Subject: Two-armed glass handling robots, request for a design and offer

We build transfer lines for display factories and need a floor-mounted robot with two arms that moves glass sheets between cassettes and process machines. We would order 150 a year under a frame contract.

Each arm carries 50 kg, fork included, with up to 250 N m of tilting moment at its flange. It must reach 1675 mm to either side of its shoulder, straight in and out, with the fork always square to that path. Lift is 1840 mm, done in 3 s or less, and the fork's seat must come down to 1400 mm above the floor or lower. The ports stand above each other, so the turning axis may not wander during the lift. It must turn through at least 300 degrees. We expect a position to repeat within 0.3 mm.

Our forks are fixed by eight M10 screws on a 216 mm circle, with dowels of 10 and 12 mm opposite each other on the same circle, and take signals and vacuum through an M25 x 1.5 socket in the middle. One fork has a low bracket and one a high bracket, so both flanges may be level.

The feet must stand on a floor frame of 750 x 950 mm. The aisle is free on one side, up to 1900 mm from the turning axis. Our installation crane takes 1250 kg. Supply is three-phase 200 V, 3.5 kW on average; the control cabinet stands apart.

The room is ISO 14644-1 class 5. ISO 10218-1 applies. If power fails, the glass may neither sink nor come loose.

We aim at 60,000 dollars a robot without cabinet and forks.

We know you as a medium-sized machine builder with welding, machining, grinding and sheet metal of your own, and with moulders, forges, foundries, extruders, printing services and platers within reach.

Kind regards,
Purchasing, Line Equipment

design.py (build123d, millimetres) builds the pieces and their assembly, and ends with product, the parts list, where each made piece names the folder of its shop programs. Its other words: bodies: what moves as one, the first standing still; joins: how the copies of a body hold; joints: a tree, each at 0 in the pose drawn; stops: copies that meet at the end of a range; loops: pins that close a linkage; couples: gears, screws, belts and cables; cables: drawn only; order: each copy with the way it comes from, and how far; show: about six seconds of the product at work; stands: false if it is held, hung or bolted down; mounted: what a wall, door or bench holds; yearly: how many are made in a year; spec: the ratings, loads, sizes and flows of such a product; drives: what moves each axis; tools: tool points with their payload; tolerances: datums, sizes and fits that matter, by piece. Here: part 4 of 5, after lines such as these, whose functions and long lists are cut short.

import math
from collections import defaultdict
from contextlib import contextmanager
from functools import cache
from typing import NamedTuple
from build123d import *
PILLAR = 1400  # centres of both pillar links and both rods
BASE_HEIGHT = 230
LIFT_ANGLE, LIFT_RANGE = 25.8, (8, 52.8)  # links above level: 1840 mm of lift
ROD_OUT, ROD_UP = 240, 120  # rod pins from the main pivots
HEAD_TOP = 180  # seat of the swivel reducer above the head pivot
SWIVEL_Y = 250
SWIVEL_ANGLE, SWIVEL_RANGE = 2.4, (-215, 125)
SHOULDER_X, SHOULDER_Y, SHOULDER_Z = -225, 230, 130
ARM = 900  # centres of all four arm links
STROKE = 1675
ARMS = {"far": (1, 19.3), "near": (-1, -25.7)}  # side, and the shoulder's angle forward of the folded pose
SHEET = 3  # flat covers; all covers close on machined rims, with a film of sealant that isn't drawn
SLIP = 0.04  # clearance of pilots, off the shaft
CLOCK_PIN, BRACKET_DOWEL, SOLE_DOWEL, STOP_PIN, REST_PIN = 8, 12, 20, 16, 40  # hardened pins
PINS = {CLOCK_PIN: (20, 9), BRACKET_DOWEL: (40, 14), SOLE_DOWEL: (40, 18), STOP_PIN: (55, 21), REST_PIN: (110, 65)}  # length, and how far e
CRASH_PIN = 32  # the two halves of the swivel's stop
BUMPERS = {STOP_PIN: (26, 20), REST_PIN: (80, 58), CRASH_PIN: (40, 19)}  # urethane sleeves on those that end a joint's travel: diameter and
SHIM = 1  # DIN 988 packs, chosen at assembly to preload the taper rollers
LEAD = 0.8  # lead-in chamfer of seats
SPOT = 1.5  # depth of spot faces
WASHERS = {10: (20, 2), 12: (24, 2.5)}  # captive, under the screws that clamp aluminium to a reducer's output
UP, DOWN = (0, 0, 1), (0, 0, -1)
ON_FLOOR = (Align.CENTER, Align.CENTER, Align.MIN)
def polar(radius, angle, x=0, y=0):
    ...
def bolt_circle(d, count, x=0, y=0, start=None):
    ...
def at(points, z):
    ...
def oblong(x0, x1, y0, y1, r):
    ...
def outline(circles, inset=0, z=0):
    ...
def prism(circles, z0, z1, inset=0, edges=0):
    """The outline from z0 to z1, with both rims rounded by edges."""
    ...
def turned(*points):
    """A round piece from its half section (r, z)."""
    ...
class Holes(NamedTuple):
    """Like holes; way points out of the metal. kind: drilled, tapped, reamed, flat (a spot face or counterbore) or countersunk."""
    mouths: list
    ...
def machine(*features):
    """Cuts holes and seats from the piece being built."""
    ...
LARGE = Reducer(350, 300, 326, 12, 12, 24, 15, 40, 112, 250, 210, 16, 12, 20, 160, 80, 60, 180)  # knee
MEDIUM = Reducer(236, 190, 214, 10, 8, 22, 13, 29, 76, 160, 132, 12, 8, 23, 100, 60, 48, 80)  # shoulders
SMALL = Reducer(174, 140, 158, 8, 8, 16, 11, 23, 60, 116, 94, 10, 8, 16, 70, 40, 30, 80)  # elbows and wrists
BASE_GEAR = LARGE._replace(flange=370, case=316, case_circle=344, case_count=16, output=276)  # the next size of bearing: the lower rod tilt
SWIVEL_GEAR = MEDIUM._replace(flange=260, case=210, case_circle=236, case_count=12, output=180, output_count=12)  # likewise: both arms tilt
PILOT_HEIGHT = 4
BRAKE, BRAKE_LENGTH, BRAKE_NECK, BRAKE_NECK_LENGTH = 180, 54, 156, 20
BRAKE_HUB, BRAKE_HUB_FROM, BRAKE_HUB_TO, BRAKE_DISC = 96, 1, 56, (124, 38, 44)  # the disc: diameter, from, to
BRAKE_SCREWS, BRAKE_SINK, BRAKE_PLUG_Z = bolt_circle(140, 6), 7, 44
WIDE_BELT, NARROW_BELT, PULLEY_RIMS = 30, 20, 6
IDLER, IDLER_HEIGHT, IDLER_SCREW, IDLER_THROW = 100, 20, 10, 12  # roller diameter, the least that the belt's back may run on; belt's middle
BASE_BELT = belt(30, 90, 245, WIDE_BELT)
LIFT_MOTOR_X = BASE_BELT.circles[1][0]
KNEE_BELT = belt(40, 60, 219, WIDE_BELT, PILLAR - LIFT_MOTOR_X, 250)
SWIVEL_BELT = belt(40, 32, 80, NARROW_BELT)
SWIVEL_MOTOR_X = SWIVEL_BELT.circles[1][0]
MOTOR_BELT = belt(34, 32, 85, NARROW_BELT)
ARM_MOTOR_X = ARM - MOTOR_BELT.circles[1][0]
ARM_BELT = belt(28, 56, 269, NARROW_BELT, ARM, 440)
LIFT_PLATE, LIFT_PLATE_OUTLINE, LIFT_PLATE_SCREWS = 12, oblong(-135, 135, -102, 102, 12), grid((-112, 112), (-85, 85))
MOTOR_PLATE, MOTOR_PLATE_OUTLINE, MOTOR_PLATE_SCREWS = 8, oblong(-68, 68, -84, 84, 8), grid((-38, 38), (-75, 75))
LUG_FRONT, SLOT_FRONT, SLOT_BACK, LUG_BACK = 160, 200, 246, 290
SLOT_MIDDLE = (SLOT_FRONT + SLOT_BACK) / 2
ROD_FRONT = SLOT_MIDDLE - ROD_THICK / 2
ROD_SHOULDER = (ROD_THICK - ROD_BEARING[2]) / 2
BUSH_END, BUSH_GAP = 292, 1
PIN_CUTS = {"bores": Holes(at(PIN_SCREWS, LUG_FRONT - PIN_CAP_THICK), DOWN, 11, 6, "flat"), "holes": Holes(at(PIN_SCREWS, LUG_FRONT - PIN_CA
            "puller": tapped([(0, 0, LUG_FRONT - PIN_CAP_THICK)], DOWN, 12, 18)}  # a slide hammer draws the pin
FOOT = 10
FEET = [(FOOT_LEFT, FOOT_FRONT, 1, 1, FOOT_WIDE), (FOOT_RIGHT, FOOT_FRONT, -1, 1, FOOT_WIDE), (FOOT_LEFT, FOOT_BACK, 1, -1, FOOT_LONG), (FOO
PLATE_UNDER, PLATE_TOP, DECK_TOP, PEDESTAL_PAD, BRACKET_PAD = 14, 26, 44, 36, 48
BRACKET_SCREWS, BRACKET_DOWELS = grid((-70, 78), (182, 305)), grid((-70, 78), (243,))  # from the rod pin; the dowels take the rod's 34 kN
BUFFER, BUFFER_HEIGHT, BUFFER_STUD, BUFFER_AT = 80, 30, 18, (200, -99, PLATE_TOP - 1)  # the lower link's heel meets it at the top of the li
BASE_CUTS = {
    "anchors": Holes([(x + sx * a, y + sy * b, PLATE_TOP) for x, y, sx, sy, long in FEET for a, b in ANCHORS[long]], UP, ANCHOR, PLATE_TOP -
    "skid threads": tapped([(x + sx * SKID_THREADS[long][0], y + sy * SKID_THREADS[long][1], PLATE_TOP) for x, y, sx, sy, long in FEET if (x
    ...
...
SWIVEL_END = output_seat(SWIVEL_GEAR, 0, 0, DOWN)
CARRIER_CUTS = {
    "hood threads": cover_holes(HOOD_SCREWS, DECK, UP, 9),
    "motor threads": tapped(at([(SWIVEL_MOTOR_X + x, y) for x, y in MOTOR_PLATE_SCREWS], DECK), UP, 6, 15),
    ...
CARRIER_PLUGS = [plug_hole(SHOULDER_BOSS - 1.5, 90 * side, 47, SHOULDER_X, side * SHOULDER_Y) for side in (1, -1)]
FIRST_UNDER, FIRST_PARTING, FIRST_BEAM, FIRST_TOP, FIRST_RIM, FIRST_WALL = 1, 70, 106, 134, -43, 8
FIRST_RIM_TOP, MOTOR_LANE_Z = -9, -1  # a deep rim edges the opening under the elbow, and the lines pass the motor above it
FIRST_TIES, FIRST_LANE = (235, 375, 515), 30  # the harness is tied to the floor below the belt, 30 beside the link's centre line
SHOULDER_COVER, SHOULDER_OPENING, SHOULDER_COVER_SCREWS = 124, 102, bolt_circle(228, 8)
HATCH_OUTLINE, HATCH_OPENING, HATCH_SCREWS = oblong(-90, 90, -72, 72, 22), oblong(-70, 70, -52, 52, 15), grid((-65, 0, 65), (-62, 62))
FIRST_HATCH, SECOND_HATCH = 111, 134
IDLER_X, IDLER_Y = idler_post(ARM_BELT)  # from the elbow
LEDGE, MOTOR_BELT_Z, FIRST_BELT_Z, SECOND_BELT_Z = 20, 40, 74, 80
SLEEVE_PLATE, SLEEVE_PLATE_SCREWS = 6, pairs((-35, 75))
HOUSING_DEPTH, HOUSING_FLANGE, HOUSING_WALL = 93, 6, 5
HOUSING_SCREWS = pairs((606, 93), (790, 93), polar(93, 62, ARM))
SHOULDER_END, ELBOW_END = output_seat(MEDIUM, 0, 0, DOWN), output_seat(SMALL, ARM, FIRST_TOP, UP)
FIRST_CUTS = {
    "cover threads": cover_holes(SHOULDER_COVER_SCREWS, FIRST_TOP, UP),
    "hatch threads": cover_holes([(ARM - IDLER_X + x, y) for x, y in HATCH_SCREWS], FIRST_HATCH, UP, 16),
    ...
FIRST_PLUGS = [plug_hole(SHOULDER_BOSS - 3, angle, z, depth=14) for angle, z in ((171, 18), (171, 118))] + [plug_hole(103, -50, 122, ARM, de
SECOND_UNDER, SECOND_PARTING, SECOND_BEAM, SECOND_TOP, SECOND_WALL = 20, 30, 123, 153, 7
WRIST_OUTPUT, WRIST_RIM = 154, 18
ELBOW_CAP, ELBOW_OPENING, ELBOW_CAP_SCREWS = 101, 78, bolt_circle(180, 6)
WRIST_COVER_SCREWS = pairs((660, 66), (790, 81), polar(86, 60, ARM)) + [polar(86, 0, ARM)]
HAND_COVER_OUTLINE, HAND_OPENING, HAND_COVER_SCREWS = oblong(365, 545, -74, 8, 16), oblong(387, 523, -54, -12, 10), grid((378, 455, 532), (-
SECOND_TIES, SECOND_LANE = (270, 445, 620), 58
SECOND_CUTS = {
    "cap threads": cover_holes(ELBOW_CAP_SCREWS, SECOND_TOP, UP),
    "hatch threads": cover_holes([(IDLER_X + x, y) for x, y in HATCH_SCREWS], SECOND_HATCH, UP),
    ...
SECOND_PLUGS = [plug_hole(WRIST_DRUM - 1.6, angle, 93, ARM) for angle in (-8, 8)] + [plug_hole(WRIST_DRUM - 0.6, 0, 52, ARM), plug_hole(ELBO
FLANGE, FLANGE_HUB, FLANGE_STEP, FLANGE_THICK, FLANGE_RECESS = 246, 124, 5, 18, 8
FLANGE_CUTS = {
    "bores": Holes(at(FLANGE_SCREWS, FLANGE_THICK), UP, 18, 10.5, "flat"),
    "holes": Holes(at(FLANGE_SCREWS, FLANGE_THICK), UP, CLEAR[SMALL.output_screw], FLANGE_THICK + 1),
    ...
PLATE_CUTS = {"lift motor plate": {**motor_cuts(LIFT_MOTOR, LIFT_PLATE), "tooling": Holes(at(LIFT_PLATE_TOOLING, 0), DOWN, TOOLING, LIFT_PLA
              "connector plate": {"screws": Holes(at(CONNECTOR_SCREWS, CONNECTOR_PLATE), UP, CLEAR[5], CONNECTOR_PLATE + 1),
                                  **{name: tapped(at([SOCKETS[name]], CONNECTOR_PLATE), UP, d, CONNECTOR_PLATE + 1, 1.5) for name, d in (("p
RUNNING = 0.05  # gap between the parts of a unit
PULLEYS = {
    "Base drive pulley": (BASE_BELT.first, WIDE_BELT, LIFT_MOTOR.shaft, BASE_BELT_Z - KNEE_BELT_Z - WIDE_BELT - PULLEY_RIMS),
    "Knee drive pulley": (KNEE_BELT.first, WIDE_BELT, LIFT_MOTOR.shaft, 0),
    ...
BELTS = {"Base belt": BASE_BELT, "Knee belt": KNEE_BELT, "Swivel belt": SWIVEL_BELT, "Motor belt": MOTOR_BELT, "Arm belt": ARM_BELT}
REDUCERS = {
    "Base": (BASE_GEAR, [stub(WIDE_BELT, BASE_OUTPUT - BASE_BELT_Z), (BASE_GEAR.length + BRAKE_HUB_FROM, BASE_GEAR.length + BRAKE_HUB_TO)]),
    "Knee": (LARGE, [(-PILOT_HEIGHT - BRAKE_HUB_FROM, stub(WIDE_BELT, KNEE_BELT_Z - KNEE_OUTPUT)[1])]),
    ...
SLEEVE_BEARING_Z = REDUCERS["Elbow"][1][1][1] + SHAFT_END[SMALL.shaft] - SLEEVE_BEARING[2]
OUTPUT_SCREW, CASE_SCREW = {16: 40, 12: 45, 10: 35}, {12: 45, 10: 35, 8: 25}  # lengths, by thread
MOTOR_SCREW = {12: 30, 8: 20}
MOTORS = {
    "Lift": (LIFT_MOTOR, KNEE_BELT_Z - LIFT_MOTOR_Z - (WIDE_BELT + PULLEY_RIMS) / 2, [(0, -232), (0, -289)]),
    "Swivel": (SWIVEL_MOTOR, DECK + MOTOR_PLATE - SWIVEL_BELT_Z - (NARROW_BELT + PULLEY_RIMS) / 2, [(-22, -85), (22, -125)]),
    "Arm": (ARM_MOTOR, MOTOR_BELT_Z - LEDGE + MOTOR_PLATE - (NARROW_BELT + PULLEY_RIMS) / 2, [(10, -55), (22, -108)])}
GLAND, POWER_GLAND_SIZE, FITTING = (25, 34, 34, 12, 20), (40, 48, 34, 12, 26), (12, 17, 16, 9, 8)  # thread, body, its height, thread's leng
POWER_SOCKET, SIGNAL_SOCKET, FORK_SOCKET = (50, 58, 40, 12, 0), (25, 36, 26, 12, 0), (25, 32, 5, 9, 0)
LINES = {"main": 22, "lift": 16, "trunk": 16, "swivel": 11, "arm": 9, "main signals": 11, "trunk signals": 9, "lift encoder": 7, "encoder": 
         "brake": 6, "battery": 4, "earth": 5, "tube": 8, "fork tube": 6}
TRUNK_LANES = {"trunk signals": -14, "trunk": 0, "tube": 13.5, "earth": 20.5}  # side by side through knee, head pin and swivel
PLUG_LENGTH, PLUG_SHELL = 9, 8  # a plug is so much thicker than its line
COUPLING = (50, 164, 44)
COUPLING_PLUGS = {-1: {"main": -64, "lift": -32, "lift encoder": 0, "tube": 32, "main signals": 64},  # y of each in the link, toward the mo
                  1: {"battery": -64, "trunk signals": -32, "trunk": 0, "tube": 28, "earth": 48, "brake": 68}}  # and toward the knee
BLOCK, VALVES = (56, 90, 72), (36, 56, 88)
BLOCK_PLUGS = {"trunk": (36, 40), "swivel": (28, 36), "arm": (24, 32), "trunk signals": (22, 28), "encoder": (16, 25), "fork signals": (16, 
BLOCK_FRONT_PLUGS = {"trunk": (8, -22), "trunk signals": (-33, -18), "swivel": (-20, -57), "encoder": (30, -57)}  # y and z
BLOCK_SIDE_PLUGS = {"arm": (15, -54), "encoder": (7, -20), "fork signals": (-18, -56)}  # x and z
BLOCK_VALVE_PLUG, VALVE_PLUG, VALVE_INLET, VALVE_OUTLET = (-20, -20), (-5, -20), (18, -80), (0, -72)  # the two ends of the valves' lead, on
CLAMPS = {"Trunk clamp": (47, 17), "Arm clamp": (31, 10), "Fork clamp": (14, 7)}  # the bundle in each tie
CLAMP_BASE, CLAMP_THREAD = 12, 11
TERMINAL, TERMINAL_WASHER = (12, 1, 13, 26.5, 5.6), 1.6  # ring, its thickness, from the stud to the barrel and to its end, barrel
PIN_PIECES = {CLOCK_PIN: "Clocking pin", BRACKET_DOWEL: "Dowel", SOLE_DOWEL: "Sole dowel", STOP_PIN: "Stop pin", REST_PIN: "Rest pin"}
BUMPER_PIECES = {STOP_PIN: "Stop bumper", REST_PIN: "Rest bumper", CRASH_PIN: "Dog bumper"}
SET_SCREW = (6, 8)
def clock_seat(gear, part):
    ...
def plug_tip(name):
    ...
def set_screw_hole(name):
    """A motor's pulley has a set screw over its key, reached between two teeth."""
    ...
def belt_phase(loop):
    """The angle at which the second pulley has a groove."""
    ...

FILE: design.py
def make_cone(bearing):
    """Its inner ring, with rollers and cage."""
    taper, wide, back, roller = math.radians(bearing.raceway - bearing.lean), bearing.cone_width, bearing.width, bearing.roller
    slope, long, low, high = math.tan(math.radians(bearing.lean) - taper), 0.68 * wide, back - 0.87 * wide, back - 0.19 * wide
    r_low, r_high = [(z - bearing.apex) * slope + 0.05 for z in (low, high)]
    cage, flare = (bearing.bore + bearing.outside) / 4 + 0.2 * roller, 0.41 * wide * math.tan(math.radians(bearing.lean))
    with BuildPart() as cone:
        with Locations((0, 0, (low + high) / 2)):
            Cone(cage - flare, cage + flare, 0.82 * wide)
            Cone(cage - flare - 0.12 * roller, cage + flare - 0.12 * roller, 0.82 * wide, mode=Mode.SUBTRACT)
        with Locations(*[Rot(0, 0, 360 * k / bearing.count) * Pos(0, 0, bearing.apex) * Rot(0, bearing.lean, 0) * Pos(0, 0, bearing.reach) for k in range(bearing.count)]):
            Cone((bearing.reach - long / 2) * math.tan(taper), (bearing.reach + long / 2) * math.tan(taper), long)
        add(turned((bearing.bore / 2, back - wide), (r_low + 0.12 * roller, back - wide), (r_low + 0.12 * roller, low), (r_low, low), (r_high, high), (r_high + 0.35 * roller, high), (r_high + 0.35 * roller, back), (bearing.bore / 2, back)))
        fillet(cone.edges().filter_by(GeomType.CIRCLE).group_by(Axis.Z)[-1].sort_by(SortBy.RADIUS)[0], bearing.cone_corner)
    return cone.part


def race_section(bore, outside, width, rollers, reach, inner, gap=0.25):
    """One ring of a sealed bearing, from z = 0; the rolling parts are drawn as a ridge on the inner one"""
    split, track, rim = rollers / 2 + (-gap if inner else gap), rollers / 2 + reach + RUNNING * (not inner), (bore if inner else outside) / 2
    return [(rim, 0), (split, 0), (split, width / 2 - track + split), (track, width / 2), (split, width / 2 + track - split), (split, width), (rim, width)]


def make_bearing_ring(size, inner):
    bore, outside, width = size
    return turned(*race_section(*size, (bore + outside) / 2, (outside - bore) / 10, inner, 0.1))


def make_shaft_seal(size):
    r, rim, width = (size[0] - SLIP) / 2, size[1] / 2, size[2]
    return turned((r + 2.5, 0), (rim - 1, 0), (rim, 1), (rim, width - 1), (rim - 1, width), (rim - 3, width), (rim - 3, 3), (r + 5, 3), (r + 5, width - 1), (r + 3, width - 1), (r, width - 3.5))


def make_grommet():
    bore, groove, flange, bead, lip = GROMMET
    return turned((bore / 2, -lip), (groove / 2 - 0.5, -lip), (bead / 2, -lip / 4), (bead / 2, 0), (groove / 2, 0), (groove / 2, SHEET), (flange / 2, SHEET), (flange / 2, SHEET + lip), (bore / 2, SHEET + lip))


def make_fitting(size):
    """A gland, socket or hose fitting, its thread pointing down."""
    thread, body, high, length, bore = size
    with BuildPart() as fitting:
        add(turned((bore / 2, -length), (thread / 2 - 0.6, -length), (thread / 2, 0.6 - length), (thread / 2, 0), (0.46 * body, 0), (0.46 * body, high - 1), (0.46 * body - 1, high), (bore / 2, high)))
        with BuildSketch():
            RegularPolygon(0.55 * body, 6)
            Circle(0.4 * body, mode=Mode.SUBTRACT)
        extrude(amount=min(high - 1, 7))
    return fitting.part


def make_earth_terminal():
    ring, thick, neck, end, barrel = TERMINAL
    with BuildPart() as terminal:
        add(prism([(0, 0, ring / 2), (neck, 0, 2)], 0, thick))
        with Locations(Plane((neck, 0, barrel / 2), z_dir=(1, 0, 0))):
            Cylinder(barrel / 2, end - neck, align=ON_FLOOR)
        Hole(3.2)
    return terminal.part


def make_clamp(name):
    """A saddle that hangs by its screw from z = 0, with a tie round the bundle, which runs along x."""
    wide, high = CLAMPS[name]
    loop = oblong(-wide / 2, wide / 2, -CLAMP_BASE - high, -CLAMP_BASE, 3)
    with BuildPart() as clamp:
        add(prism(oblong(-6, 6, -wide / 2, wide / 2, 2), -CLAMP_BASE, 0))
        extrude(Plane.YZ * outline(loop, -1.3), amount=2.4, both=True)
        extrude(Plane.YZ * outline(loop), amount=3, both=True, mode=Mode.SUBTRACT)
        machine(Holes([(0, 0, 0)], UP, 5, CLAMP_THREAD))
    return clamp.part


def add_plugs(*plugs):
    """Each is a diameter and a length, a point and a way."""
    for (d, length), point, way in plugs:
        with Locations(Plane(point, z_dir=way)):
            Cylinder(d / 2, length, align=ON_FLOOR)


def make_coupling():
    """A metal junction box with keyed plugs on both sides; it hangs by its screws from z = 0, and so earths the link."""
    long, wide, high = COUPLING
    with BuildPart() as coupling:
        add(prism(oblong(-long / 2, long / 2, -wide / 2, wide / 2, 2), -high, 0))
        add_plugs(*[((LINES[name] + PLUG_SHELL, PLUG_LENGTH), (side * long / 2, -y, -high / 2), (side, 0, 0)) for side, plugs in COUPLING_PLUGS.items() for name, y in plugs.items()])
        machine(Holes(at(COUPLING_SCREWS, 0), UP, 5, CLAMP_THREAD))
    return coupling.part


def hanging_unit(size, front, sides):
    """A box that hangs by its screws from z = 0; front: line, y and z of each plug; sides: line, side, x and z."""
    long, wide, high = size
    with BuildPart() as unit:
        add(prism(oblong(-long / 2, long / 2, -wide / 2, wide / 2, 1), -high, 0))
        add_plugs(*[(BLOCK_PLUGS[name], (long / 2, y, z), (1, 0, 0)) for name, (y, z) in front])
        add_plugs(*[(BLOCK_PLUGS[name], (x, side * wide / 2, z), (0, side, 0)) for name, side, (x, z) in sides])
        machine(Holes(at(UNIT_SCREWS, 0), UP, 5, CLAMP_THREAD))
    return unit.part


def make_distribution_block():
    return hanging_unit(BLOCK, BLOCK_FRONT_PLUGS.items(), [(name, side, place) for name, place in BLOCK_SIDE_PLUGS.items() for side in (1, -1)] + [("valves", -1, BLOCK_VALVE_PLUG)])


def make_valve_block():
    return hanging_unit(VALVES, [("tube", VALVE_INLET)], [("fork tube", side, VALVE_OUTLET) for side in (1, -1)] + [("valves", -1, VALVE_PLUG)])


# ================================================================ where each piece goes, in the order of assembly
PLACES, BODIES, JOINS, JOINTS, COUPLES, STEPS = defaultdict(list), defaultdict(list), [], [], [], [[]]
SCREWS, STOPS = {}, []  # every screw goes in with thread locker; those in pedestal and reducers are of class 12.9
OVER, ABOUT = Rot(180, 0, 0), Rot(0, 0, 180)


def turn(angle):
    return Rot(0, 0, angle)


def spot(frame, *point):
    return [round(v, 3) for v in (frame * Pos(*point or (0, 0, 0))).position]


def heading(frame, way=UP):
    return [round(v, 6) for v in ((frame * Pos(*way)).position - frame.position).normalized()]


def copy(piece, body, place):
    PLACES[piece].append(place)
    BODIES[body].append(f"{piece}-{len(PLACES[piece])}")
    return BODIES[body][-1]


def step(names, frame, way, travel):
    STEPS[-1].append({"put": names, "from": heading(frame, way), "travel": travel})


def put(piece, body, place, way=UP, travel=60):
    name = copy(piece, body, place)
    step([name], place, way, travel)
    return name


@contextmanager
def aside(name, frame, way, travel):
    """What is put within is built on the bench first, and then goes in as one."""
    STEPS.append([])
    yield
    steps = STEPS.pop()
    STEPS[-1].append({"group": name, "steps": steps})
    step(["@" + name], frame, way, travel)


def fasten(body, frame, mouths, way, d, length, standard="ISO4762", sunk=0):
    piece = {"ISO4762": "Cap screw M", "ISO10644": "Washer screw M", "ISO7380": "Button screw M", "ISO10642": "Countersunk screw M", "ISO4026": "Set screw M", "TAPPING": "Tapping screw "}[standard] + f"{d}x{length}"
    SCREWS[piece] = (standard, d, length)
    step([copy(piece, body, frame * Location(Plane(mouth, z_dir=way)) * Pos(0, 0, -sunk)) for mouth in mouths], frame, way, length + sunk + 20)


def plug(body, frame, *ports):
    for port in ports:
        fasten(body, frame, port.mouths, port.way, 8, 10, "ISO4026")


def screw_in(piece, body, frame, ports):
    return [put(piece, body, frame * Location(Plane(mouth, z_dir=ports.way)), travel=40) for mouth in ports.mouths]


def lead_in(name, frame, *path):
    """A step for a copy that comes round corners; path: its way out."""
    STEPS[-1].append({"put": [name], "path": [list(Vector(spot(frame, *move)) - Vector(spot(frame))) for move in path]})


def hang(piece, body, frame, holes, length, *path):
    """A fitting inside a wall, on countersunk screws from outside."""
    wall, middle = holes.depth - 1, sum(map(Vector, holes.mouths), Vector()) / len(holes.mouths)
    lead_in(copy(piece, body, frame * Location(Plane(middle, x_dir=(1, 0, 0), z_dir=holes.way)) * Pos(0, 0, -wall)), frame, *path)
    fasten(body, frame, holes.mouths, holes.way, 5, length, "ISO10642")


def floor_clamps(piece, body, frame, holes, hatch_x):
    """They come in through the hatch, over the idler's post."""
    for x, y, z in holes.mouths:
        hang(piece, body, frame, holes._replace(mouths=[(x, y, z)]), 16, (0, 0, 52), (hatch_x - x, -y, 0), (0, 0, 100))


def press_pins(d, body, frame, mouths, way, host):
    """Presses pins in, a diamond pin with its relief toward the frame's axis, and pushes on their bumpers, if they have any. Gives the last copy."""
    length, out = PINS[d]
    for mouth in mouths:
        place = frame * Location(Plane(mouth, x_dir=(*mouth[:2], 0) if d == CLOCK_PIN else None, z_dir=way))
        JOINS.append([put(PIN_PIECES[d], body, place * Pos(0, 0, out - length), UP, length), host, "press"])
        if d in BUMPERS:
            JOINS.append([put(BUMPER_PIECES[d], body, place, UP, out + 10), JOINS[-1][0], "press"])
    return JOINS[-1][0]


def earth(body, place, *path, lead=True, travel=130):
    """A bright screw on a washer that bites through the paint, with the terminal of a lead along x."""
    put("Earth washer", body, place, UP, travel)
    if lead:
        lead_in(copy("Earth terminal", body, place * Pos(0, 0, TERMINAL_WASHER)), place, *path or [(0, 0, travel)])
    fasten(body, place, [(0, 0, TERMINAL_WASHER + TERMINAL[1] * lead)], UP, 6, 12)


def idler(body, place, *path):
    """It is swung against its belt, and its screw tightened, once both pulleys are on."""
    lead_in(copy("Idler", body, place), place, *path)
    fasten(body, place, [(0, 0, 2 * IDLER_HEIGHT + 2)], UP, IDLER_SCREW, 60)


def cover(piece, body, place, points, way=UP, standard="ISO7380"):
    """A flat cover on the face at the place's origin."""
    put(piece, body, place * Pos(0, 0, min(way[2], 0) * SHEET), way, 30)
    fasten(body, place, at(points, way[2] * SHEET), way, 5, 10, standard)


def hinge(name, on, moves, frame, limits=None):
    JOINTS.append({"name": name, "type": "hinge", "on": on, "moves": moves, "at": spot(frame), "axis": heading(frame), **({"range": sorted(round(v, 1) for v in limits)} if limits else {})})


def reducer(joint, case_body, output_body, shaft_body, place, output_turn, shaft_turn, sleeve=None):
    """Sets a reducer in its seat; the turns are those of output and shaft against the case. Gives shaft, output and case."""
    gear = REDUCERS[joint][0]
    with aside(f"{shaft_body} reducer", place, DOWN, gear.length + 120):
        names = [copy(f"{joint} reducer {part}", body, place * turn(angle)) for part, body, angle in (("shaft", shaft_body, shaft_turn), ("output", output_body, output_turn), ("case", case_body, 0))]
        step(names[:], place, UP, 300)
        for part, body, frame, host in (("output", output_body, place * turn(output_turn), names[1]), ("case", case_body, place, names[2])):
            press_pins(CLOCK_PIN, body, frame, *clock_seat(gear, part)[:2], host)
        if joint == "Wrist":
            JOINS.append([put(sleeve, output_body, place * Pos(0, 0, -PILOT_HEIGHT), DOWN, 130), names[1], "snap"])
        elif sleeve:
            JOINS.append([put(sleeve, case_body, place * Pos(0, 0, gear.length) * OVER, DOWN, 260), names[2], "snap"])
    fasten(case_body, place, at(bolt_circle(gear.case_circle, gear.case_count), gear.flange_from), DOWN, gear.case_screw, CASE_SCREW[gear.case_screw])
    return names


def bolt_output(gear, body, frame, seat):
    fasten(body, frame, seat["spots"].mouths, seat["spots"].way, gear.output_screw, OUTPUT_SCREW[gear.output_screw], "ISO10644" if gear.output_screw in WASHERS else "ISO4762", SPOT)

def brake(body, place, shaft_body, shaft_place):
    step([copy("Joint brake body", body, place), copy("Joint brake hub", shaft_body, shaft_place)], place, UP, 300)
    fasten(body, place, at(BRAKE_SCREWS, BRAKE_LENGTH), UP, 6, 55, sunk=BRAKE_SINK)


def pulley(piece, body, place, travel=90, last=True):
    """It slides on over its key. A set screw keeps it on a motor; on a reducer, a circlip after the last pulley."""
    _, width, bore, _ = PULLEYS[piece]
    name = put(piece, body, place, UP, travel)
    if hole := set_screw_hole(piece):
        fasten(body, place, hole.mouths, hole.way, *SET_SCREW, "ISO4026", hole.depth - SET_SCREW[1])
    elif last:
        put(f"Circlip {bore}", body, place * Pos(0, 0, (width + PULLEY_RIMS) / 2), UP, travel)
    return name


def motor_unit(name, body, rotor_body, place, rotor_turn, plate, pulleys, travel):
    """A motor on its sliding plate, with its pulleys at their heights above the flange. Gives stator, rotor and the pulleys."""
    motor = MOTORS[name][0]
    points, screw, length = (LIFT_PLATE_SCREWS, 10, 30) if name == "Lift" else (MOTOR_PLATE_SCREWS, 6, 20)
    with aside(f"{rotor_body} unit", place, DOWN, travel):
        put(plate, body, place)
        names = [copy(f"{name} motor stator", body, place), copy(f"{name} motor rotor", rotor_body, place * turn(rotor_turn))]
        step(names[:], place, DOWN, motor.shaft_length + 20)
        fasten(body, place, at(bolt_circle(motor.circle, 4), -motor.thickness), DOWN, motor.screw, MOTOR_SCREW[motor.screw])
        names += [pulley(piece, rotor_body, place * turn(rotor_turn) * Pos(0, 0, z), 110) for piece, z in pulleys]
    fasten(body, place, at(points, 0), DOWN, screw, length)
    return names


def lay_belt(piece, body, place):
    """It is hooked over its pulley with two flanges while it is slack, and while the shaft's end is still open."""
    name = copy(piece, body, place * Pos(0, 0, -BELTS[piece].width / 2))
    STEPS[-1].append({"put": [name], "in_place": "threaded"})
    return name


def belting(follows, follower, drive, driver, name):
    COUPLES.append({"follows": follows, "drive": drive, "between": [follower, driver], "belt": name})


def gearing(follows, drive, ratio, follower, driver):
    COUPLES.append({"follows": follows, "drive": drive, "ratio": ratio, "between": [follower, driver], "unit": True})


def bearing(outer, inner, housing, outer_body, inner_body, place):
    """Presses a bearing into its housing. Gives the inner ring."""
    names = [copy(outer, outer_body, place), copy(inner, inner_body, place)]
    step(names, place, UP, 60)
    JOINS.append([names[0], housing, "press"])
    return names[1]


def rod(body, frame, near, far, **way_in):
    """Gives the inner rings of both eyes."""
    with aside(body, frame, UP, 0):
        bar = put("Rod", body, frame * Pos(0, 0, ROD_FRONT))
        cones = [bearing("Rod bearing cup", "Rod bearing cone", bar, body, pin_body, frame * Pos(x, 0, ROD_FRONT + ROD_SHOULDER)) for x, pin_body in ((0, near), (PILLAR, far))]
    STEPS[-1][-1] = {"put": ["@" + body], **way_in}
    return cones


def rod_pin(piece, body, place, clevis, cone):
    pin = copy(piece, body, place)
    lead_in(pin, place, (0, 0, -100), (0, -4, 0), (0, 0, -30))  # the base's pin passes the lower link's crest with its journal off centre
    fasten(body, place, PIN_CUTS["bores"].mouths, DOWN, 6, 16, sunk=PIN_CUTS["bores"].depth)
    bush = put("Pin bush", body, place)
    fasten(body, place, [(0, 0, BUSH_END)], UP, 12, 40)
    JOINS.extend([[pin, clevis, "press"], [cone, pin, "press"], [bush, clevis, "press"], [bush, pin, "press"]])


def stop(joint, angle, *between):
    STOPS.append({"joint": joint, "at": round(angle, 1), "between": list(between)})


WORLD = Location()
FOOT_PIECES = ["Front left foot", "Front right foot", "Back left foot", "Back right foot"]
RUN, RISE = polar(PILLAR, LIFT_ANGLE)
BASE = Location(Plane((0, 0, BASE_HEIGHT), x_dir=(-1, 0, 0), z_dir=(0, 1, 0)))
LOWER = BASE * turn(LIFT_ANGLE)
KNEE = BASE * Pos(RUN, RISE)
UPPER = KNEE * turn(180 - LIFT_ANGLE)
TOP = BASE * Pos(0, 2 * RISE)
BASE_PIN, KNEE_LOW_PIN, KNEE_HIGH_PIN, TOP_PIN = BASE * Pos(ROD_OUT, -ROD_UP), KNEE * Pos(ROD_OUT, -ROD_UP), KNEE * Pos(ROD_OUT, ROD_UP), TOP * Pos(ROD_OUT, ROD_UP)
SWIVEL_SEAT = Pos(0, SWIVEL_Y, BASE_HEIGHT + 2 * RISE + HEAD_TOP)
SWIVEL = SWIVEL_SEAT * Pos(0, 0, SWIVEL_GEAR.flange_to) * turn(SWIVEL_ANGLE)
FIRST = {arm: SWIVEL * Pos(SHOULDER_X, side * SHOULDER_Y, SHOULDER_Z) * turn(side * (90 + angle)) for arm, (side, angle) in ARMS.items()}
SECOND = {arm: FIRST[arm] * Pos(ARM, 0, FIRST_TOP) * turn(-side * (180 + 2 * angle)) for arm, (side, angle) in ARMS.items()}
WRIST = {arm: SECOND[arm] * Pos(ARM, 0, WRIST_OUTPUT) * turn(side * (90 + angle)) for arm, (side, angle) in ARMS.items()}
LIFT = [angle - LIFT_ANGLE for angle in LIFT_RANGE]
STROKE_ANGLE, OVERRUN = math.degrees(math.asin(STROKE / (2 * ARM))), 2  # from the end of a range to its stop
SWIVEL_OVERRUN = (360 + SWIVEL_RANGE[0] - SWIVEL_RANGE[1]) / 2 - 2 * math.degrees(math.asin((CRASH_PIN + BUMPERS[CRASH_PIN][0]) / (4 * SWIVEL_STOP)))
HEAD_FACES = {"front": UPPER * Pos(PILLAR, 0, END_FRONT) * OVER, "back": UPPER * Pos(PILLAR, 0, END_BACK)}
KNEE_FACES = [KNEE * Pos(0, 0, KNEE_HUB_FRONT) * OVER, KNEE * Pos(0, 0, LUG_BACK)]
BASE_BRAKE = BASE * Pos(0, 0, BASE_OUTPUT - BASE_GEAR.length) * OVER * ABOUT
KNEE_BRAKE = LOWER * Pos(PILLAR, 0, KNEE_OUTPUT - PILOT_HEIGHT) * turn(120) * OVER
BASE_EARTH = BASE * Pos(*EARTH) * turn(195) * OVER
KNEE_EARTH, HEAD_EARTH = UPPER * Pos(*LINK_EARTHS[1], EARTH_BOSS_TOP) * ABOUT, UPPER * Pos(*LINK_EARTHS[0], EARTH_BOSS_TOP)
PIN_EARTH = TOP * Pos(*polar(PIN_HOLES_AT, PIN_EARTH_ANGLE), PIN_WALL) * turn(PIN_EARTH_ANGLE - 90)


def build_base():
    with aside("base plate", WORLD, UP, 100):
        plate = put("Base plate", "base", WORLD)
        for d, seats in ((SOLE_DOWEL, "dowels"), (BRACKET_DOWEL, "bracket dowels")):
            press_pins(d, "base", WORLD, BASE_CUTS[seats].mouths, UP, plate)
        put("Pedestal", "base", BASE, (0, 1, 0))
        fasten("base", WORLD, BASE_CUTS["pedestal bores"].mouths, DOWN, 12, 30, sunk=BASE_CUTS["pedestal bores"].depth)
        for (x, y, _, sy, _), piece in zip(FEET, FOOT_PIECES):
            put(piece, "base", Pos(x, y) * (WORLD if sy > 0 else ABOUT), DOWN)
        fasten("base", WORLD, BASE_CUTS["foot threads"].mouths, DOWN, 8, 25, "ISO10642", -FOOT)
        fasten("base", WORLD, BASE_CUTS["foot holes"].mouths, UP, 8, 25)
    put("Heel buffer", "base", Pos(*BUFFER_AT))
    earth("base", BASE_EARTH, (0, 0, 40), (-30, 0, 0), (0, 0, 100))
    side = BASE * Location(BOX_FACE)
    with aside("connector plate", side, UP, 60):
        put("Connector plate", "base", side)
        for name in SOCKETS:
            screw_in(f"{name.capitalize()} socket", "base", side, PLATE_CUTS["connector plate"][name])
    fasten("base", side, at(CONNECTOR_SCREWS, CONNECTOR_PLATE), UP, 5, 16)
    for piece, port in (("Power gland", "power gland"), ("Conduit gland", "signal gland"), ("Hose fitting", "duct ports"), ("Hose fitting", "box port")):
        screw_in(piece, "base", BASE, PEDESTAL_CUTS[port])


def build_pillar():
    """Gives the lift motor's stator and rotor."""
    hinge("lift", "base", "lower link", BASE, LIFT)
    hinge("knee", "lower link", "upper link", KNEE, [-2 * angle for angle in LIFT])
    hinge("knee plate", "upper link", "knee plate", KNEE, LIFT)
    hinge("head pivot", "upper link", "head", TOP, LIFT)
    hinge("lower rod", "base", "lower rod", BASE_PIN * Pos(0, 0, SLOT_MIDDLE), LIFT)
    hinge("upper rod", "knee plate", "upper rod", KNEE_HIGH_PIN * Pos(0, 0, SLOT_MIDDLE), [-angle for angle in LIFT])
    for name, x, z in (("base input", 0, BASE_BELT_Z), ("lift rotor", LIFT_MOTOR_X, LIFT_MOTOR_Z), ("knee input", PILLAR, KNEE_BELT_Z)):
        hinge(name, "lower link", name, LOWER * Pos(x, 0, z))

    base_shaft = 180 + belt_phase(BASE_BELT)
    base = reducer("Base", "base", "lower link", "base input", BASE * Pos(0, 0, BASE_OUTPUT) * OVER, -LIFT_ANGLE, -LIFT_ANGLE - base_shaft)
    gearing("base input", "lift", BASE_GEAR.ratio, base[0], base[1])
    hub = BASE_BRAKE * ABOUT * turn(-LIFT_ANGLE - base_shaft)
    brake("base", BASE_BRAKE, "base input", hub)
    put(f"Circlip {BASE_GEAR.shaft}", "base input", hub * Pos(0, 0, BRAKE_HUB_TO), UP, 100)
    cover("Base cover", "base", BASE * Pos(0, 0, PEDESTAL_FRONT), BASE_COVER_SCREWS, DOWN)
    earth("base", BASE * Pos(*COVER_EARTH, PEDESTAL_FRONT - SHEET) * OVER, lead=False)
    with aside("lower link", LOWER, UP, 520):
        lower = put("Lower link", "lower link", LOWER)
        plug("lower link", LOWER, LOWER_CUTS["plugs"])
        hang("Coupling", "lower link", LOWER, LOWER_CUTS["coupling"], 30, (0, 0, 10), (PILLAR - COUPLING_X, 0, 0), (0, 0, -100))
        rest = press_pins(REST_PIN, "lower link", LOWER, [LOWER_CUTS["rest"].mouth], UP, lower)
    bolt_output(BASE_GEAR, "lower link", LOWER, BASE_END)

    fold = 2 * LIFT_ANGLE - 180
    with aside("upper link", UPPER, UP, 220):
        link = put("Upper link", "upper link", UPPER)
        knee = reducer("Knee", "upper link", "lower link", "knee input", UPPER * Pos(0, 0, KNEE_OUTPUT), fold, fold + belt_phase(KNEE_BELT), "Knee sleeve")
        for face in HEAD_FACES.values():
            bearing("Head bearing cup", "Head bearing cone", link, "upper link", "head", face * Pos(0, 0, -HEAD_SEAT_DEPTH))
            JOINS.append([put("Shaft seal", "upper link", face * Pos(0, 0, -LEAD) * OVER, DOWN, 40), link, "press"])
        earth("upper link", KNEE_EARTH)
        earth("upper link", HEAD_EARTH)
        hang("Trunk clamp", "upper link", UPPER, UPPER_CUTS["clamp"], 20, (0, 0, -160))
        hang("Trunk clamp", "upper link", UPPER, UPPER_CUTS["neck clamp"], 30, (0, 0, -10), (NECK_X - NECK_CLAMP_X, 0, 0), (0, 0, 80))
        cover("Access cover", "upper link", UPPER * Pos(ACCESS_X, 0, UPPER_FRONT + SHEET + 1), ACCESS_SCREWS, DOWN)
        plug("upper link", UPPER, UPPER_CUTS["plug"], UPPER_CUTS["grease threads"])
    bolt_output(LARGE, "lower link", LOWER, KNEE_END)
    knee_shaft = LOWER * Pos(PILLAR, 0) * turn(belt_phase(KNEE_BELT))
    brake("lower link", KNEE_BRAKE, "knee input", knee_shaft * Pos(0, 0, KNEE_OUTPUT - PILOT_HEIGHT) * OVER)
    stop("lift", LIFT_STOPS[0] - LIFT_ANGLE, link, rest)
    stop("lift", LIFT_STOPS[1] - LIFT_ANGLE, lower, "Heel buffer-1")

    idler("lower link", LOWER * Pos(*KNEE_IDLER, KNEE_BELT_Z + IDLER_HEIGHT) * OVER, (0, 0, 90), (-30, 0, 0), (0, 0, 190))
    motor = motor_unit("Lift", "lower link", "lift rotor", LOWER * Pos(LIFT_MOTOR_X, 0, LIFT_MOTOR_Z), 180, "Lift motor plate", [("Knee drive pulley", KNEE_BELT_Z - LIFT_MOTOR_Z), ("Base drive pulley", BASE_BELT_Z - LIFT_MOTOR_Z)], 320)
    knee_belt = lay_belt("Knee belt", "lower link", LOWER * Pos(LIFT_MOTOR_X, 0, KNEE_BELT_Z))
    base_belt = lay_belt("Base belt", "lower link", LOWER * Pos(LIFT_MOTOR_X, 0, BASE_BELT_Z) * ABOUT)
    belting("lift rotor", motor[3], "base input", pulley("Base pulley", "base input", LOWER * Pos(0, 0, BASE_BELT_Z) * turn(base_shaft), 190), base_belt)
    belting("knee input", pulley("Knee pulley", "knee input", knee_shaft * Pos(0, 0, KNEE_BELT_Z) * OVER, 260), "lift rotor", motor[2], knee_belt)
    gearing("knee", "knee input", -1 / LARGE.ratio, knee[2], knee[0])
    cover("Back cover", "lower link", LOWER * Pos(0, 0, BOSS_RIM), BACK_COVER_SCREWS)

    with aside("long cover", LOWER, DOWN, 200):
        put("Long cover", "lower link", LOWER)
        screw_in("Power gland", "lower link", LOWER, LONG_COVER_CUTS["power gland"])
        screw_in("Conduit gland", "lower link", LOWER, LONG_COVER_CUTS["signal gland"])
    fasten("lower link", LOWER, at(LONG_COVER_SCREWS, LOWER_FRONT - COVER_FLANGE), DOWN, 5, 16)
    cover("Knee cover", "lower link", LOWER * Pos(0, 0, LOWER_FRONT), KNEE_COVER_SCREWS, DOWN)
    put("Grommet", "lower link", LOWER * Pos(*LEAD_HOLE, LOWER_FRONT) * OVER, UP, 20)
    with aside("battery box", LOWER, DOWN, 40):
        put("Battery box", "lower link", LOWER)
        put("Battery board", "lower link", LOWER * Pos(*BOARD_AT, BOARD_Z))
        fasten("lower link", LOWER * Pos(*BOARD_AT), at(BOARD_HOLES, BOARD_Z + BOARD_THICK), UP, 2.9, 6.5, "TAPPING")
    fasten("lower link", LOWER, at(BATTERY_EARS, LOWER_FRONT - SHEET - BATTERY_EAR), DOWN, 5, 16)
    return motor[:2]


def build_linkage():
    """The knee plate, both rods and the head bracket, which keep the head level. Gives the crash pin on the bracket."""
    axle = put("Knee axle", "upper link", UPPER)
    JOINS.append([axle, "Upper link-1", "press"])
    fasten("upper link", UPPER, AXLE_CUTS["bores"].mouths, UP, 12, 40, sunk=AXLE_CUTS["bores"].depth)
    with aside("knee plate", KNEE, UP, 140):
        plate = put("Knee plate", "knee plate", KNEE)
        for face in KNEE_FACES:
            JOINS.append([bearing("Knee bearing cup", "Knee bearing cone", plate, "knee plate", "upper link", face * Pos(0, 0, -KNEE_SEAT_DEPTH)), axle, "press"])
        JOINS.append([put("Knee seal", "knee plate", KNEE_FACES[0] * Pos(0, 0, -LEAD) * OVER, DOWN, 40), plate, "press"])
        plug("knee plate", KNEE, *KNEE_PLUGS)
    put("Knee shim", "upper link", UPPER * Pos(0, 0, AXLE_END - SHIM))
    put("Axle cap", "upper link", UPPER)
    fasten("upper link", UPPER, AXLE_CAP_CUTS["bores"].mouths, UP, 8, 25, sunk=AXLE_CAP_CUTS["bores"].depth)
    cover("Hub cover", "knee plate", KNEE * Pos(0, 0, LUG_BACK), HUB_COVER_SCREWS)

    bracket = Pos(-ROD_OUT, 0, BRACKET_PAD)
    STEPS[-1].append({"put": [copy("Rod bracket", "base", bracket)], "path": [[0, 0, 2 * PINS[BRACKET_DOWEL][1]], [0, 320, 0]]})
    fasten("base", bracket, at(BRACKET_SCREWS, BRACKET_FOOT), UP, 10, 30)
    plug("base", bracket, BRACKET_PLUG)
    out = Vector(heading(BASE, (-3, -4, 0))) * 140
    cones = rod("lower rod", BASE_PIN * turn(LIFT_ANGLE), "base", "knee plate", turn={"at": spot(KNEE_LOW_PIN), "axis": heading(BASE), "angle": -12}, path=[list(out), [0, 400, 0]])
    rod_pin("Rod pin", "base", BASE_PIN, "Rod bracket-1", cones[0])
    rod_pin("Rod pin", "knee plate", KNEE_LOW_PIN, plate, cones[1])
    cones = rod("upper rod", KNEE_HIGH_PIN * turn(180 - LIFT_ANGLE), "knee plate", "head", path=[[out.X, 0, -out.Z], [0, 400, 0]])
    rod_pin("Bright rod pin", "knee plate", KNEE_HIGH_PIN, plate, cones[0])

    with aside("head bracket", WORLD, (1, 0, 0), 480):
        bracket = put("Head bracket", "head", TOP)
        plug("head", TOP, *HEAD_PLUGS)
        crash_pin = put("Crash pin", "head", SWIVEL_SEAT * Pos(*BRIDGE_PIN, -CRASH_WELL_DEPTH), UP, 90)
        JOINS.append([crash_pin, bracket, "press"])
    shims = {side: face * Pos(0, 0, HEAD_BEARING.width - HEAD_SEAT_DEPTH) for side, face in HEAD_FACES.items()}
    with aside("head pin", TOP, DOWN, 200):
        pins = [put("Head pin", "head", TOP)]
        put("Head shim", "head", shims["front"], DOWN)
        press_pins(CLOCK_PIN, "head", TOP, *HEAD_PIN_CUTS["clock"][:2], pins[0])
    fasten("head", TOP, HEAD_PIN_CUTS["bores"].mouths, DOWN, 8, 20, sunk=HEAD_PIN_CUTS["bores"].depth)
    with aside("cable pin", TOP, UP, 280):
        pins.append(put("Cable pin", "head", TOP))
        put("Head shim", "head", shims["back"], DOWN, 120)
        earth("head", PIN_EARTH, (0, 0, 12), (0, -6, 0), (70, 0, 0), travel=260)
    fasten("head", TOP, [(0, 0, PIN_WALL)], UP, TIE, 45)
    for k, pin in enumerate(pins, 1):
        JOINS.extend([[pin, bracket, "press"], [f"Head bearing cone-{k}", pin, "press"]])
    rod_pin("Rod pin", "head", TOP_PIN, bracket, cones[1])
    cover("Pin cover", "head", TOP * Pos(0, 0, PIN_COVER_Z), PIN_COVER_SCREWS)
    cover("Access cover", "upper link", UPPER * Pos(NECK_X, 0, NECK_BACK - SHEET - 1), ACCESS_SCREWS)
    return crash_pin


def build_swivel(crash_pin):
    """Gives the swivel motor's stator and rotor."""
    hinge("swivel", "head", "carrier", SWIVEL, [angle - SWIVEL_ANGLE for angle in SWIVEL_RANGE])
    hinge("swivel input", "carrier", "swivel input", SWIVEL * Pos(0, 0, SWIVEL_BELT_Z))
    hinge("swivel rotor", "carrier", "swivel rotor", SWIVEL * Pos(SWIVEL_MOTOR_X, 0, DECK))
    unit = reducer("Swivel", "head", "carrier", "swivel input", SWIVEL * turn(-SWIVEL_ANGLE) * OVER, -SWIVEL_ANGLE, -SWIVEL_ANGLE, "Swivel sleeve")
    gearing("swivel input", "swivel", SWIVEL_GEAR.ratio, unit[0], unit[1])
    put("Swivel ring", "head", SWIVEL_SEAT, UP, 200)
    fasten("head", SWIVEL_SEAT, RING_CUTS["bores"].mouths, UP, 5, 20, sunk=RING_CUTS["bores"].depth)
    with aside("carrier", SWIVEL, UP, 180):
        carrier = put("Carrier", "carrier", SWIVEL)
        dog, bumper = [put(piece, "carrier", SWIVEL * Pos(*CARRIER_PIN) * OVER) for piece in ("Stop dog", "Dog bumper")]
        JOINS.extend([[dog, carrier, "press"], [bumper, dog, "press"]])
        hang("Distribution block", "carrier", SWIVEL, CARRIER_CUTS["block"], 30, (0, 0, -3), (-30, 0, 0), (0, 0, -120))
        hang("Valve block", "carrier", SWIVEL, CARRIER_CUTS["valves"], 30, (0, 0, -120))
        cover("Belly cover", "carrier", SWIVEL, BELLY_SCREWS, DOWN, "ISO4762")
        plug("carrier", SWIVEL, *CARRIER_PLUGS)
    bolt_output(SWIVEL_GEAR, "carrier", SWIVEL, SWIVEL_END)
    for end, way in zip(SWIVEL_RANGE, (-1, 1)):
        stop("swivel", end + way * SWIVEL_OVERRUN - SWIVEL_ANGLE, bumper, crash_pin)
    motor = motor_unit("Swivel", "carrier", "swivel rotor", SWIVEL * Pos(SWIVEL_MOTOR_X, 0, DECK + MOTOR_PLATE) * OVER * ABOUT, 180 - belt_phase(SWIVEL_BELT), "Motor plate", [("Motor pulley", DECK + MOTOR_PLATE - SWIVEL_BELT_Z)], 80)
    band = lay_belt("Swivel belt", "carrier", SWIVEL * Pos(0, 0, SWIVEL_BELT_Z))
    belting("swivel rotor", motor[2], "swivel input", pulley("Swivel pulley", "swivel input", SWIVEL * Pos(0, 0, SWIVEL_BELT_Z)), band)
    put("Hood", "carrier", SWIVEL, UP, 240)
    fasten("carrier", SWIVEL, at(HOOD_SCREWS, DECK + HOOD_FOOT), UP, 5, 16)
    return motor[:2]

def build_arm(arm):
    """One motor turns shoulder, elbow and wrist 1 : -2 : 1. Gives its stator and rotor."""
    side, angle = ARMS[arm]
    first, second, flange, rotor = [f"{arm} {body}" for body in ("first link", "second link", "flange", "rotor")]
    shoulder, elbow, wrist = [f"{arm} {joint}" for joint in ("shoulder", "elbow", "wrist")]
    shoulder_input, elbow_input, wrist_input = [f"{joint} input" for joint in (shoulder, elbow, wrist)]
    swing, fold, phase = side * (90 + angle), -side * (180 + 2 * angle), belt_phase(ARM_BELT)
    limits = [side * (end - angle) for end in (STROKE_ANGLE, -STROKE_ANGLE)]
    one, two = FIRST[arm], SECOND[arm]
    hinge(shoulder, "carrier", first, one, limits)
    hinge(elbow, first, second, two, [-2 * v for v in limits])
    hinge(wrist, second, flange, WRIST[arm], limits)
    for name, on, place in ((shoulder_input, first, one * Pos(0, 0, FIRST_BELT_Z)), (elbow_input, first, two), (rotor, first, one * Pos(ARM_MOTOR_X, 0, LEDGE)), (wrist_input, second, two * Pos(ARM, 0, SECOND_BELT_Z))):
        hinge(name, on, name, place)

    unit = reducer("Shoulder", "carrier", first, shoulder_input, one * turn(-swing) * OVER, -swing, -swing - 180 - phase, "Shoulder sleeve")
    gearing(shoulder_input, shoulder, MEDIUM.ratio, unit[0], unit[1])
    with aside(f"{arm} arm", one, UP, 130):
        with aside(second, two, UP, 200):
            outer = put("Second link", second, two)
            hang("Fork clamp", second, two, SECOND_CUTS["elbow clamp"], 16, (0, 0, -5), (-125, -SECOND_LANE, 0), (0, 0, 90))
            floor_clamps("Fork clamp", second, two, SECOND_CUTS["floor clamps"], IDLER_X)
            elbow_unit = reducer("Elbow", second, first, elbow_input, two, -fold, -fold)
            wrist_unit = reducer("Wrist", second, flange, wrist_input, two * Pos(ARM, 0, WRIST_OUTPUT) * OVER, -swing, -phase, "Wrist sleeve")
            ring = bearing("Sleeve bearing outer ring", "Sleeve bearing inner ring", elbow_unit[0], elbow_input, first, two * Pos(0, 0, SLEEVE_BEARING_Z))
            forward = pulley("Elbow pulley", elbow_input, two * Pos(0, 0, SECOND_BELT_Z) * turn(-fold))
            idler(second, two * Pos(IDLER_X, IDLER_Y, SECOND_BELT_Z - IDLER_HEIGHT), (0, 0, 5), (0, -IDLER_Y, 0), (0, 0, 110))
            band = lay_belt("Arm belt", second, two * Pos(0, 0, SECOND_BELT_Z))
            belting(wrist_input, pulley("Wrist pulley", wrist_input, two * Pos(ARM, 0, SECOND_BELT_Z) * turn(phase) * OVER), elbow_input, forward, band)
            cover("Hatch", second, two * Pos(IDLER_X, 0, SECOND_HATCH), HATCH_SCREWS, UP, "ISO4762")
            cover("Wrist cover", second, two * Pos(0, 0, WRIST_RIM), WRIST_COVER_SCREWS, DOWN)
            cover("Hand cover", second, two * Pos(0, 0, WRIST_RIM), HAND_COVER_SCREWS, DOWN)
            cover("Elbow cap", second, two * Pos(0, 0, SECOND_TOP), ELBOW_CAP_SCREWS)
            put("Fork flange", flange, WRIST[arm])
            fasten(flange, WRIST[arm], FLANGE_CUTS["bores"].mouths, UP, SMALL.output_screw, 25, sunk=FLANGE_CUTS["bores"].depth)
            screw_in("Fork socket", flange, WRIST[arm], FLANGE_CUTS["socket"])
            plug(second, two, *SECOND_PLUGS)
        with aside(first, one, DOWN, 200):
            inner = put("First link", first, one)
            bumper = press_pins(STOP_PIN, first, one, *FIRST_CUTS["stop"][:2], inner)
            hang("Arm clamp", first, one, FIRST_CUTS["shoulder clamp"], 25, (0, 0, -5), (-60, 0, 0), (0, 0, 60))
            floor_clamps("Arm clamp", first, one, FIRST_CUTS["floor clamps"], ARM - IDLER_X)
            plug(first, one, *FIRST_PLUGS)
        bolt_output(SMALL, first, one, ELBOW_END)
    bolt_output(MEDIUM, first, one, SHOULDER_END)
    for end in (1, -1):
        stop(shoulder, side * (end * (STROKE_ANGLE + OVERRUN) - angle), outer, bumper)

    slow = pulley("Shoulder pulley", shoulder_input, one * Pos(0, 0, FIRST_BELT_Z) * turn(180 + phase))
    back = pulley("Elbow pulley", elbow_input, one * Pos(ARM, 0, FIRST_BELT_Z) * OVER, 150, last=False)
    idler(first, one * Pos(ARM - IDLER_X, -IDLER_Y, FIRST_BELT_Z - IDLER_HEIGHT) * ABOUT, (0, 0, 1), (0, -IDLER_Y, 0), (0, 0, 80))
    belting(elbow_input, back, shoulder_input, slow, lay_belt("Arm belt", first, one * Pos(ARM, 0, FIRST_BELT_Z) * ABOUT))
    motor = motor_unit("Arm", first, rotor, one * Pos(ARM_MOTOR_X, 0, LEDGE - MOTOR_PLATE), 180 + belt_phase(MOTOR_BELT), "Motor plate", [("Motor pulley", MOTOR_BELT_Z - LEDGE + MOTOR_PLATE)], 120)
    band = lay_belt("Motor belt", first, one * Pos(ARM, 0, MOTOR_BELT_Z) * ABOUT)
    belting(rotor, motor[2], elbow_input, pulley("Arm drive pulley", elbow_input, one * Pos(ARM, 0, MOTOR_BELT_Z) * OVER, 120), band)
    with aside(f"{arm} elbow sleeve", one, DOWN, 300):  # last, as it closes the shaft's end
        plate = put("Sleeve plate", first, one * Pos(ARM, 0, LEDGE - SLEEVE_PLATE))
        sleeve = put("Elbow sleeve", first, one * Pos(ARM, 0, LEDGE - SLEEVE_PLATE), DOWN, 230)
    JOINS.extend([[sleeve, plate, "snap"], [ring, sleeve, "press"]])
    fasten(first, one * Pos(ARM, 0), at(SLEEVE_PLATE_SCREWS, LEDGE - SLEEVE_PLATE), DOWN, 6, 16)
    put("Elbow housing", first, one, DOWN, 110)
    fasten(first, one, at(HOUSING_SCREWS, FIRST_RIM - HOUSING_FLANGE), DOWN, 5, 16)
    cover("Hatch", first, one * Pos(ARM - IDLER_X, 0, FIRST_HATCH), HATCH_SCREWS, UP, "ISO4762")
    cover("Shoulder cover", first, one * Pos(0, 0, FIRST_TOP), SHOULDER_COVER_SCREWS)
    gearing(elbow, elbow_input, -1 / SMALL.ratio, elbow_unit[2], elbow_unit[0])
    gearing(wrist, wrist_input, 1 / SMALL.ratio, wrist_unit[1], wrist_unit[0])  # truly 81 to 1, with a belt that gains one turn in 80 as the elbow folds
    return motor[:2]


build_base()
DRIVEN_BY = {"lift": build_pillar()}
DRIVEN_BY["swivel"] = build_swivel(build_linkage())
DRIVEN_BY.update({f"{arm} shoulder": build_arm(arm) for arm in ARMS})


FRAMES = {"base": BASE, "lower link": LOWER, "upper link": UPPER, "head": TOP, "carrier": SWIVEL}
FRAMES.update({f"{arm} {body}": frames[arm] for arm in ARMS for body, frames in (("first link", FIRST), ("second link", SECOND), ("flange", WRIST))})
BEND = 3.3  # bend radius in cable diameters
COUPLING_Z, SWIVEL_LOOP = LOWER_FRONT + LOWER_RIM + COUPLING[2] / 2, (-106, 295)  # the loop under the hood: its far leg and its top
POWER, SIGNAL, VACUUM, BONDING = "orange rubber", "grey rubber", "blue plastic", "green plastic"
FINISHES = {name: POWER if name in ("main", "lift", "trunk", "swivel", "arm") else VACUUM if "tube" in name else BONDING if name == "earth" else SIGNAL for name in LINES}
GLAND_LANES = {"main": 0, "main signals": 4, "tube": -5.6}  # signal cable and tube share the upper conduit
ARM_LANES = {"arm": -9.5, "encoder": -1, "fork signals": 5.5, "fork tube": 12}


def on(body, *points):
    return [(body, Vector(spot(FRAMES[body], *point))) for point in points]


def cable(d, finish, route, radii=None):
    """Runs straight from corner to corner of its route, and rounds each corner: tightly, unless it hangs free with these radii."""
    ways = [(b - a).normalized() for (_, a), (_, b) in zip(route, route[1:])]
    marks = [(*route[0], ways[0])]
    for (body, corner), into, out, radius in zip(route[1:], ways, ways[1:], radii or [BEND * d] * len(route)):
        short = radius * math.tan(math.radians(into.get_angle(out) / 2))
        marks += [(body, corner - into * short, into), (body, corner + out * short, out)] if short > 1 else [(body, corner, out)]
    marks.append((*route[-1], ways[-1]))
    return {"d": d, "finish": finish, "through": [[body, [round(v, 2) for v in point], [round(v, 4) for v in way]] for body, point, way in marks]}


def line(name, route):
    return cable(LINES[name], FINISHES[name], route)


def lead_end(body, place, *outs):
    """In line with the barrel of an earth terminal, so far out from it."""
    return [(body, Vector(spot(place, TERMINAL[3] + out, 0, TERMINAL_WASHER + TERMINAL[4] / 2))) for out in outs]


def brake_plug(body, place, *outs):
    return [(body, Vector(spot(place, BRAKE / 2 + PLUG_LENGTH + out, 0, BRAKE_PLUG_Z))) for out in outs]


def gland_end(gland, out, name="main"):
    """In a line's lane through one of the long cover's glands, so far out from the wall."""
    return tuple(Vector(gland) + Vector(GLAND_WAY) * out + Vector(0, GLAND_LANES[name], 0))


def box_run(name, start, port, z):
    """From a socket or fitting of the connector box, and out through a gland."""
    x = port[0] + GLAND_LANES[name]
    return line(name, on("base", start, (x, port[1], z), (x, port[1], BOX_FRONT - GLAND[2])))


def socket_back(name, dx=0, dy=0, behind=0):
    x, y = SOCKETS[name]
    return tuple(BOX_FACE.from_local_coords((x + dx, y + dy, CONNECTOR_PLATE - POWER_SOCKET[3] - behind)))


def beside_main(above, dx, behind):
    """Across the box between both cables, and to the back of the power socket."""
    y, corner = PORTS[0][1] + above, socket_back("power", dx, 16, behind)
    return on("base", (-180, y, -300), (corner[0], y, -300), corner, socket_back("power", dx, 16))


def coupling_plug(name, side, *outs):
    """In line with one of the coupling's plugs, on the motor's side (-1) or the knee's (1)."""
    return [(COUPLING_X + side * (COUPLING[0] / 2 + PLUG_LENGTH + out), COUPLING_PLUGS[side][name], COUPLING_Z) for out in outs]


def clamped(piece, holes, lane, *along):
    """Points in line with the tie of a clamp, or of the first in a row."""
    x, y, z = holes.mouths[0]
    return [(x + shift, y + lane, z - holes.way[2] * (holes.depth - 1 + CLAMP_BASE + CLAMPS[piece][1] / 2)) for shift in along]


def feeder(name, gland, y, later=0):
    """Unbroken from the conduit through a gland and past the lift motor to the coupling; it is long enough to lift the long cover off."""
    return line(name, on("lower link", gland_end(gland, GLAND[2], name), gland_end(gland, -42 - later, name), (675 + later, y, -458), (830, y, -458), *coupling_plug(name, -1, 150, 0)))


def lift_lead(name, plug, rise):
    """From the coupling to the lift motor; it stays in the link when the long cover comes off."""
    y, z = MOTORS["Lift"][2][plug]
    return line(name, on("lower link", *coupling_plug(name, -1, 0, rise), *[(LIFT_MOTOR_X + plug_tip("Lift") + out, y, LIFT_MOTOR_Z + z) for out in (60, 0)]))


def knee_route(name):
    """From the coupling through the knee, and along the upper link."""
    lane = TRUNK_LANES[name]
    return on("lower link", *coupling_plug(name, 1, 0, 30), (PILLAR - 90, lane, COUPLING_Z), (PILLAR, lane, COUPLING_Z)) + on("upper link", *clamped("Trunk clamp", UPPER_CUTS["clamp"], -lane, -ACCESS_X, 720))


def trunk(name, *tail):
    """On through head pin and swivel, over a loop in the hood and down into the carrier: 0.9 m, in a braided sleeve, take the swivel's twist."""
    lane, (leg, top) = TRUNK_LANES[name], SWIVEL_LOOP
    return line(name, knee_route(name) + on("upper link", *clamped("Trunk clamp", UPPER_CUTS["neck clamp"], -lane, -60, 30), *[(x, -lane, PIN_WALL + 24) for x in (PILLAR - 90, PILLAR)])
                + on("head", (lane, 0, SWIVEL_Y)) + on("carrier", (*polar(lane, 135), -60), (0, lane, top), (leg, lane, top), (leg, *tail[0][1:]), *tail))


def block_plug(name, out=0):
    y, z = BLOCK_FRONT_PLUGS[name]
    return BLOCK_X + BLOCK[0] / 2 + BLOCK_PLUGS[name][1] + out, y, CEILING + z


def side_plug(name, side, place=None):
    """The tip of a plug on the side of the distribution block, or of the valves, and a point in line with it."""
    (x, z), (middle, size) = place or BLOCK_SIDE_PLUGS[name], (VALVES_X, VALVES) if place in (VALVE_PLUG, VALVE_OUTLET) else (BLOCK_X, BLOCK)
    tip = size[1] / 2 + BLOCK_PLUGS[name][1]
    return [(middle + x, side * y, CEILING + z) for y in (tip, max(tip + 16, 87))]


def swivel_lead(name, plug):
    y, z = MOTORS["Swivel"][2][plug]
    aside_y, level = math.copysign(55, y), DECK + MOTOR_PLATE - z
    return line(name, on("carrier", block_plug(name), block_plug(name, 25), (-75, aside_y, block_plug(name)[2]), (-75, aside_y, level), (30, y, level), (SWIVEL_MOTOR_X - plug_tip("Swivel"), y, level)))


def arm_route(arm, name, beside):
    """From the carrier's blocks through the shoulder, down between the runs of the belt, along the floor and past the motor, so far beside it."""
    side, lane = ARMS[arm][0], ARM_LANES[name]
    stagger = side * lane * math.copysign(0.5, FIRST_LANE - side * beside)  # keeps the lines apart as they fan out
    return (on("carrier", *side_plug(name, side, VALVE_OUTLET if name == "fork tube" else None), (SHOULDER_X - lane, side * (160 if name == "fork tube" else 115), 19), (SHOULDER_X - lane, side * SHOULDER_Y, 19))
            + on(f"{arm} first link", (0, side * lane, 112), *clamped("Arm clamp", FIRST_CUTS["shoulder clamp"], side * lane, -25, 28),
                 *clamped("Arm clamp", FIRST_CUTS["floor clamps"], side * lane, -24, FIRST_TIES[-1] - FIRST_TIES[0] + 32 + stagger), (612 + stagger, side * (lane + beside), MOTOR_LANE_Z)))


def arm_lead(arm, name, plug, drop_x):
    side, (y, z) = ARMS[arm][0], MOTORS["Arm"][2][plug]
    level = LEDGE - MOTOR_PLATE + z
    return line(name, arm_route(arm, name, -75)
                + on(f"{arm} first link", (drop_x, side * (ARM_LANES[name] - 75), MOTOR_LANE_Z), (drop_x, y, level), (ARM_MOTOR_X + plug_tip("Arm"), y, level)))


def fork_line(arm, name, lane):
    """On in a loop under the elbow, up through it, along the floor of the second link and through the wrist to the fork's socket."""
    side, angle = ARMS[arm]
    drop_x, lane = 835 + lane, side * lane
    return line(name, arm_route(arm, name, 70) + on(f"{arm} first link", (drop_x, side * (ARM_LANES[name] + 70), MOTOR_LANE_Z), (drop_x + 10, lane, -80), (ARM, lane, -80))
                + on(f"{arm} second link", (0, -lane, 128), (45, 22 - lane, 128), *clamped("Fork clamp", SECOND_CUTS["elbow clamp"], -lane, -45, 25),
                     *clamped("Fork clamp", SECOND_CUTS["floor clamps"], -lane, -30, SECOND_TIES[-1] - SECOND_TIES[0] + 30), (780, -lane, 32), (ARM, -lane, 32), (*polar(-lane, 90 + side * (90 + angle) / 2, ARM), 110))
                + on(f"{arm} flange", (0, -lane, FLANGE_THICK - FORK_SOCKET[3])))


VALVE_PORT = (VALVES_X + VALVES[0] / 2 + BLOCK_PLUGS["tube"][1], VALVE_INLET[0], CEILING + VALVE_INLET[1])
EARTH_BOW, EARTH_BEND = [(PILLAR - 180, 80, 54), (PILLAR - 110, -10, 69)], 25  # the earth lead hangs slack in the neck, as the cable pin turns its terminal with the lift
CONDUIT, HOSE = 28, 11  # two-part conduits, closed round their cables; each is drawn as one cable
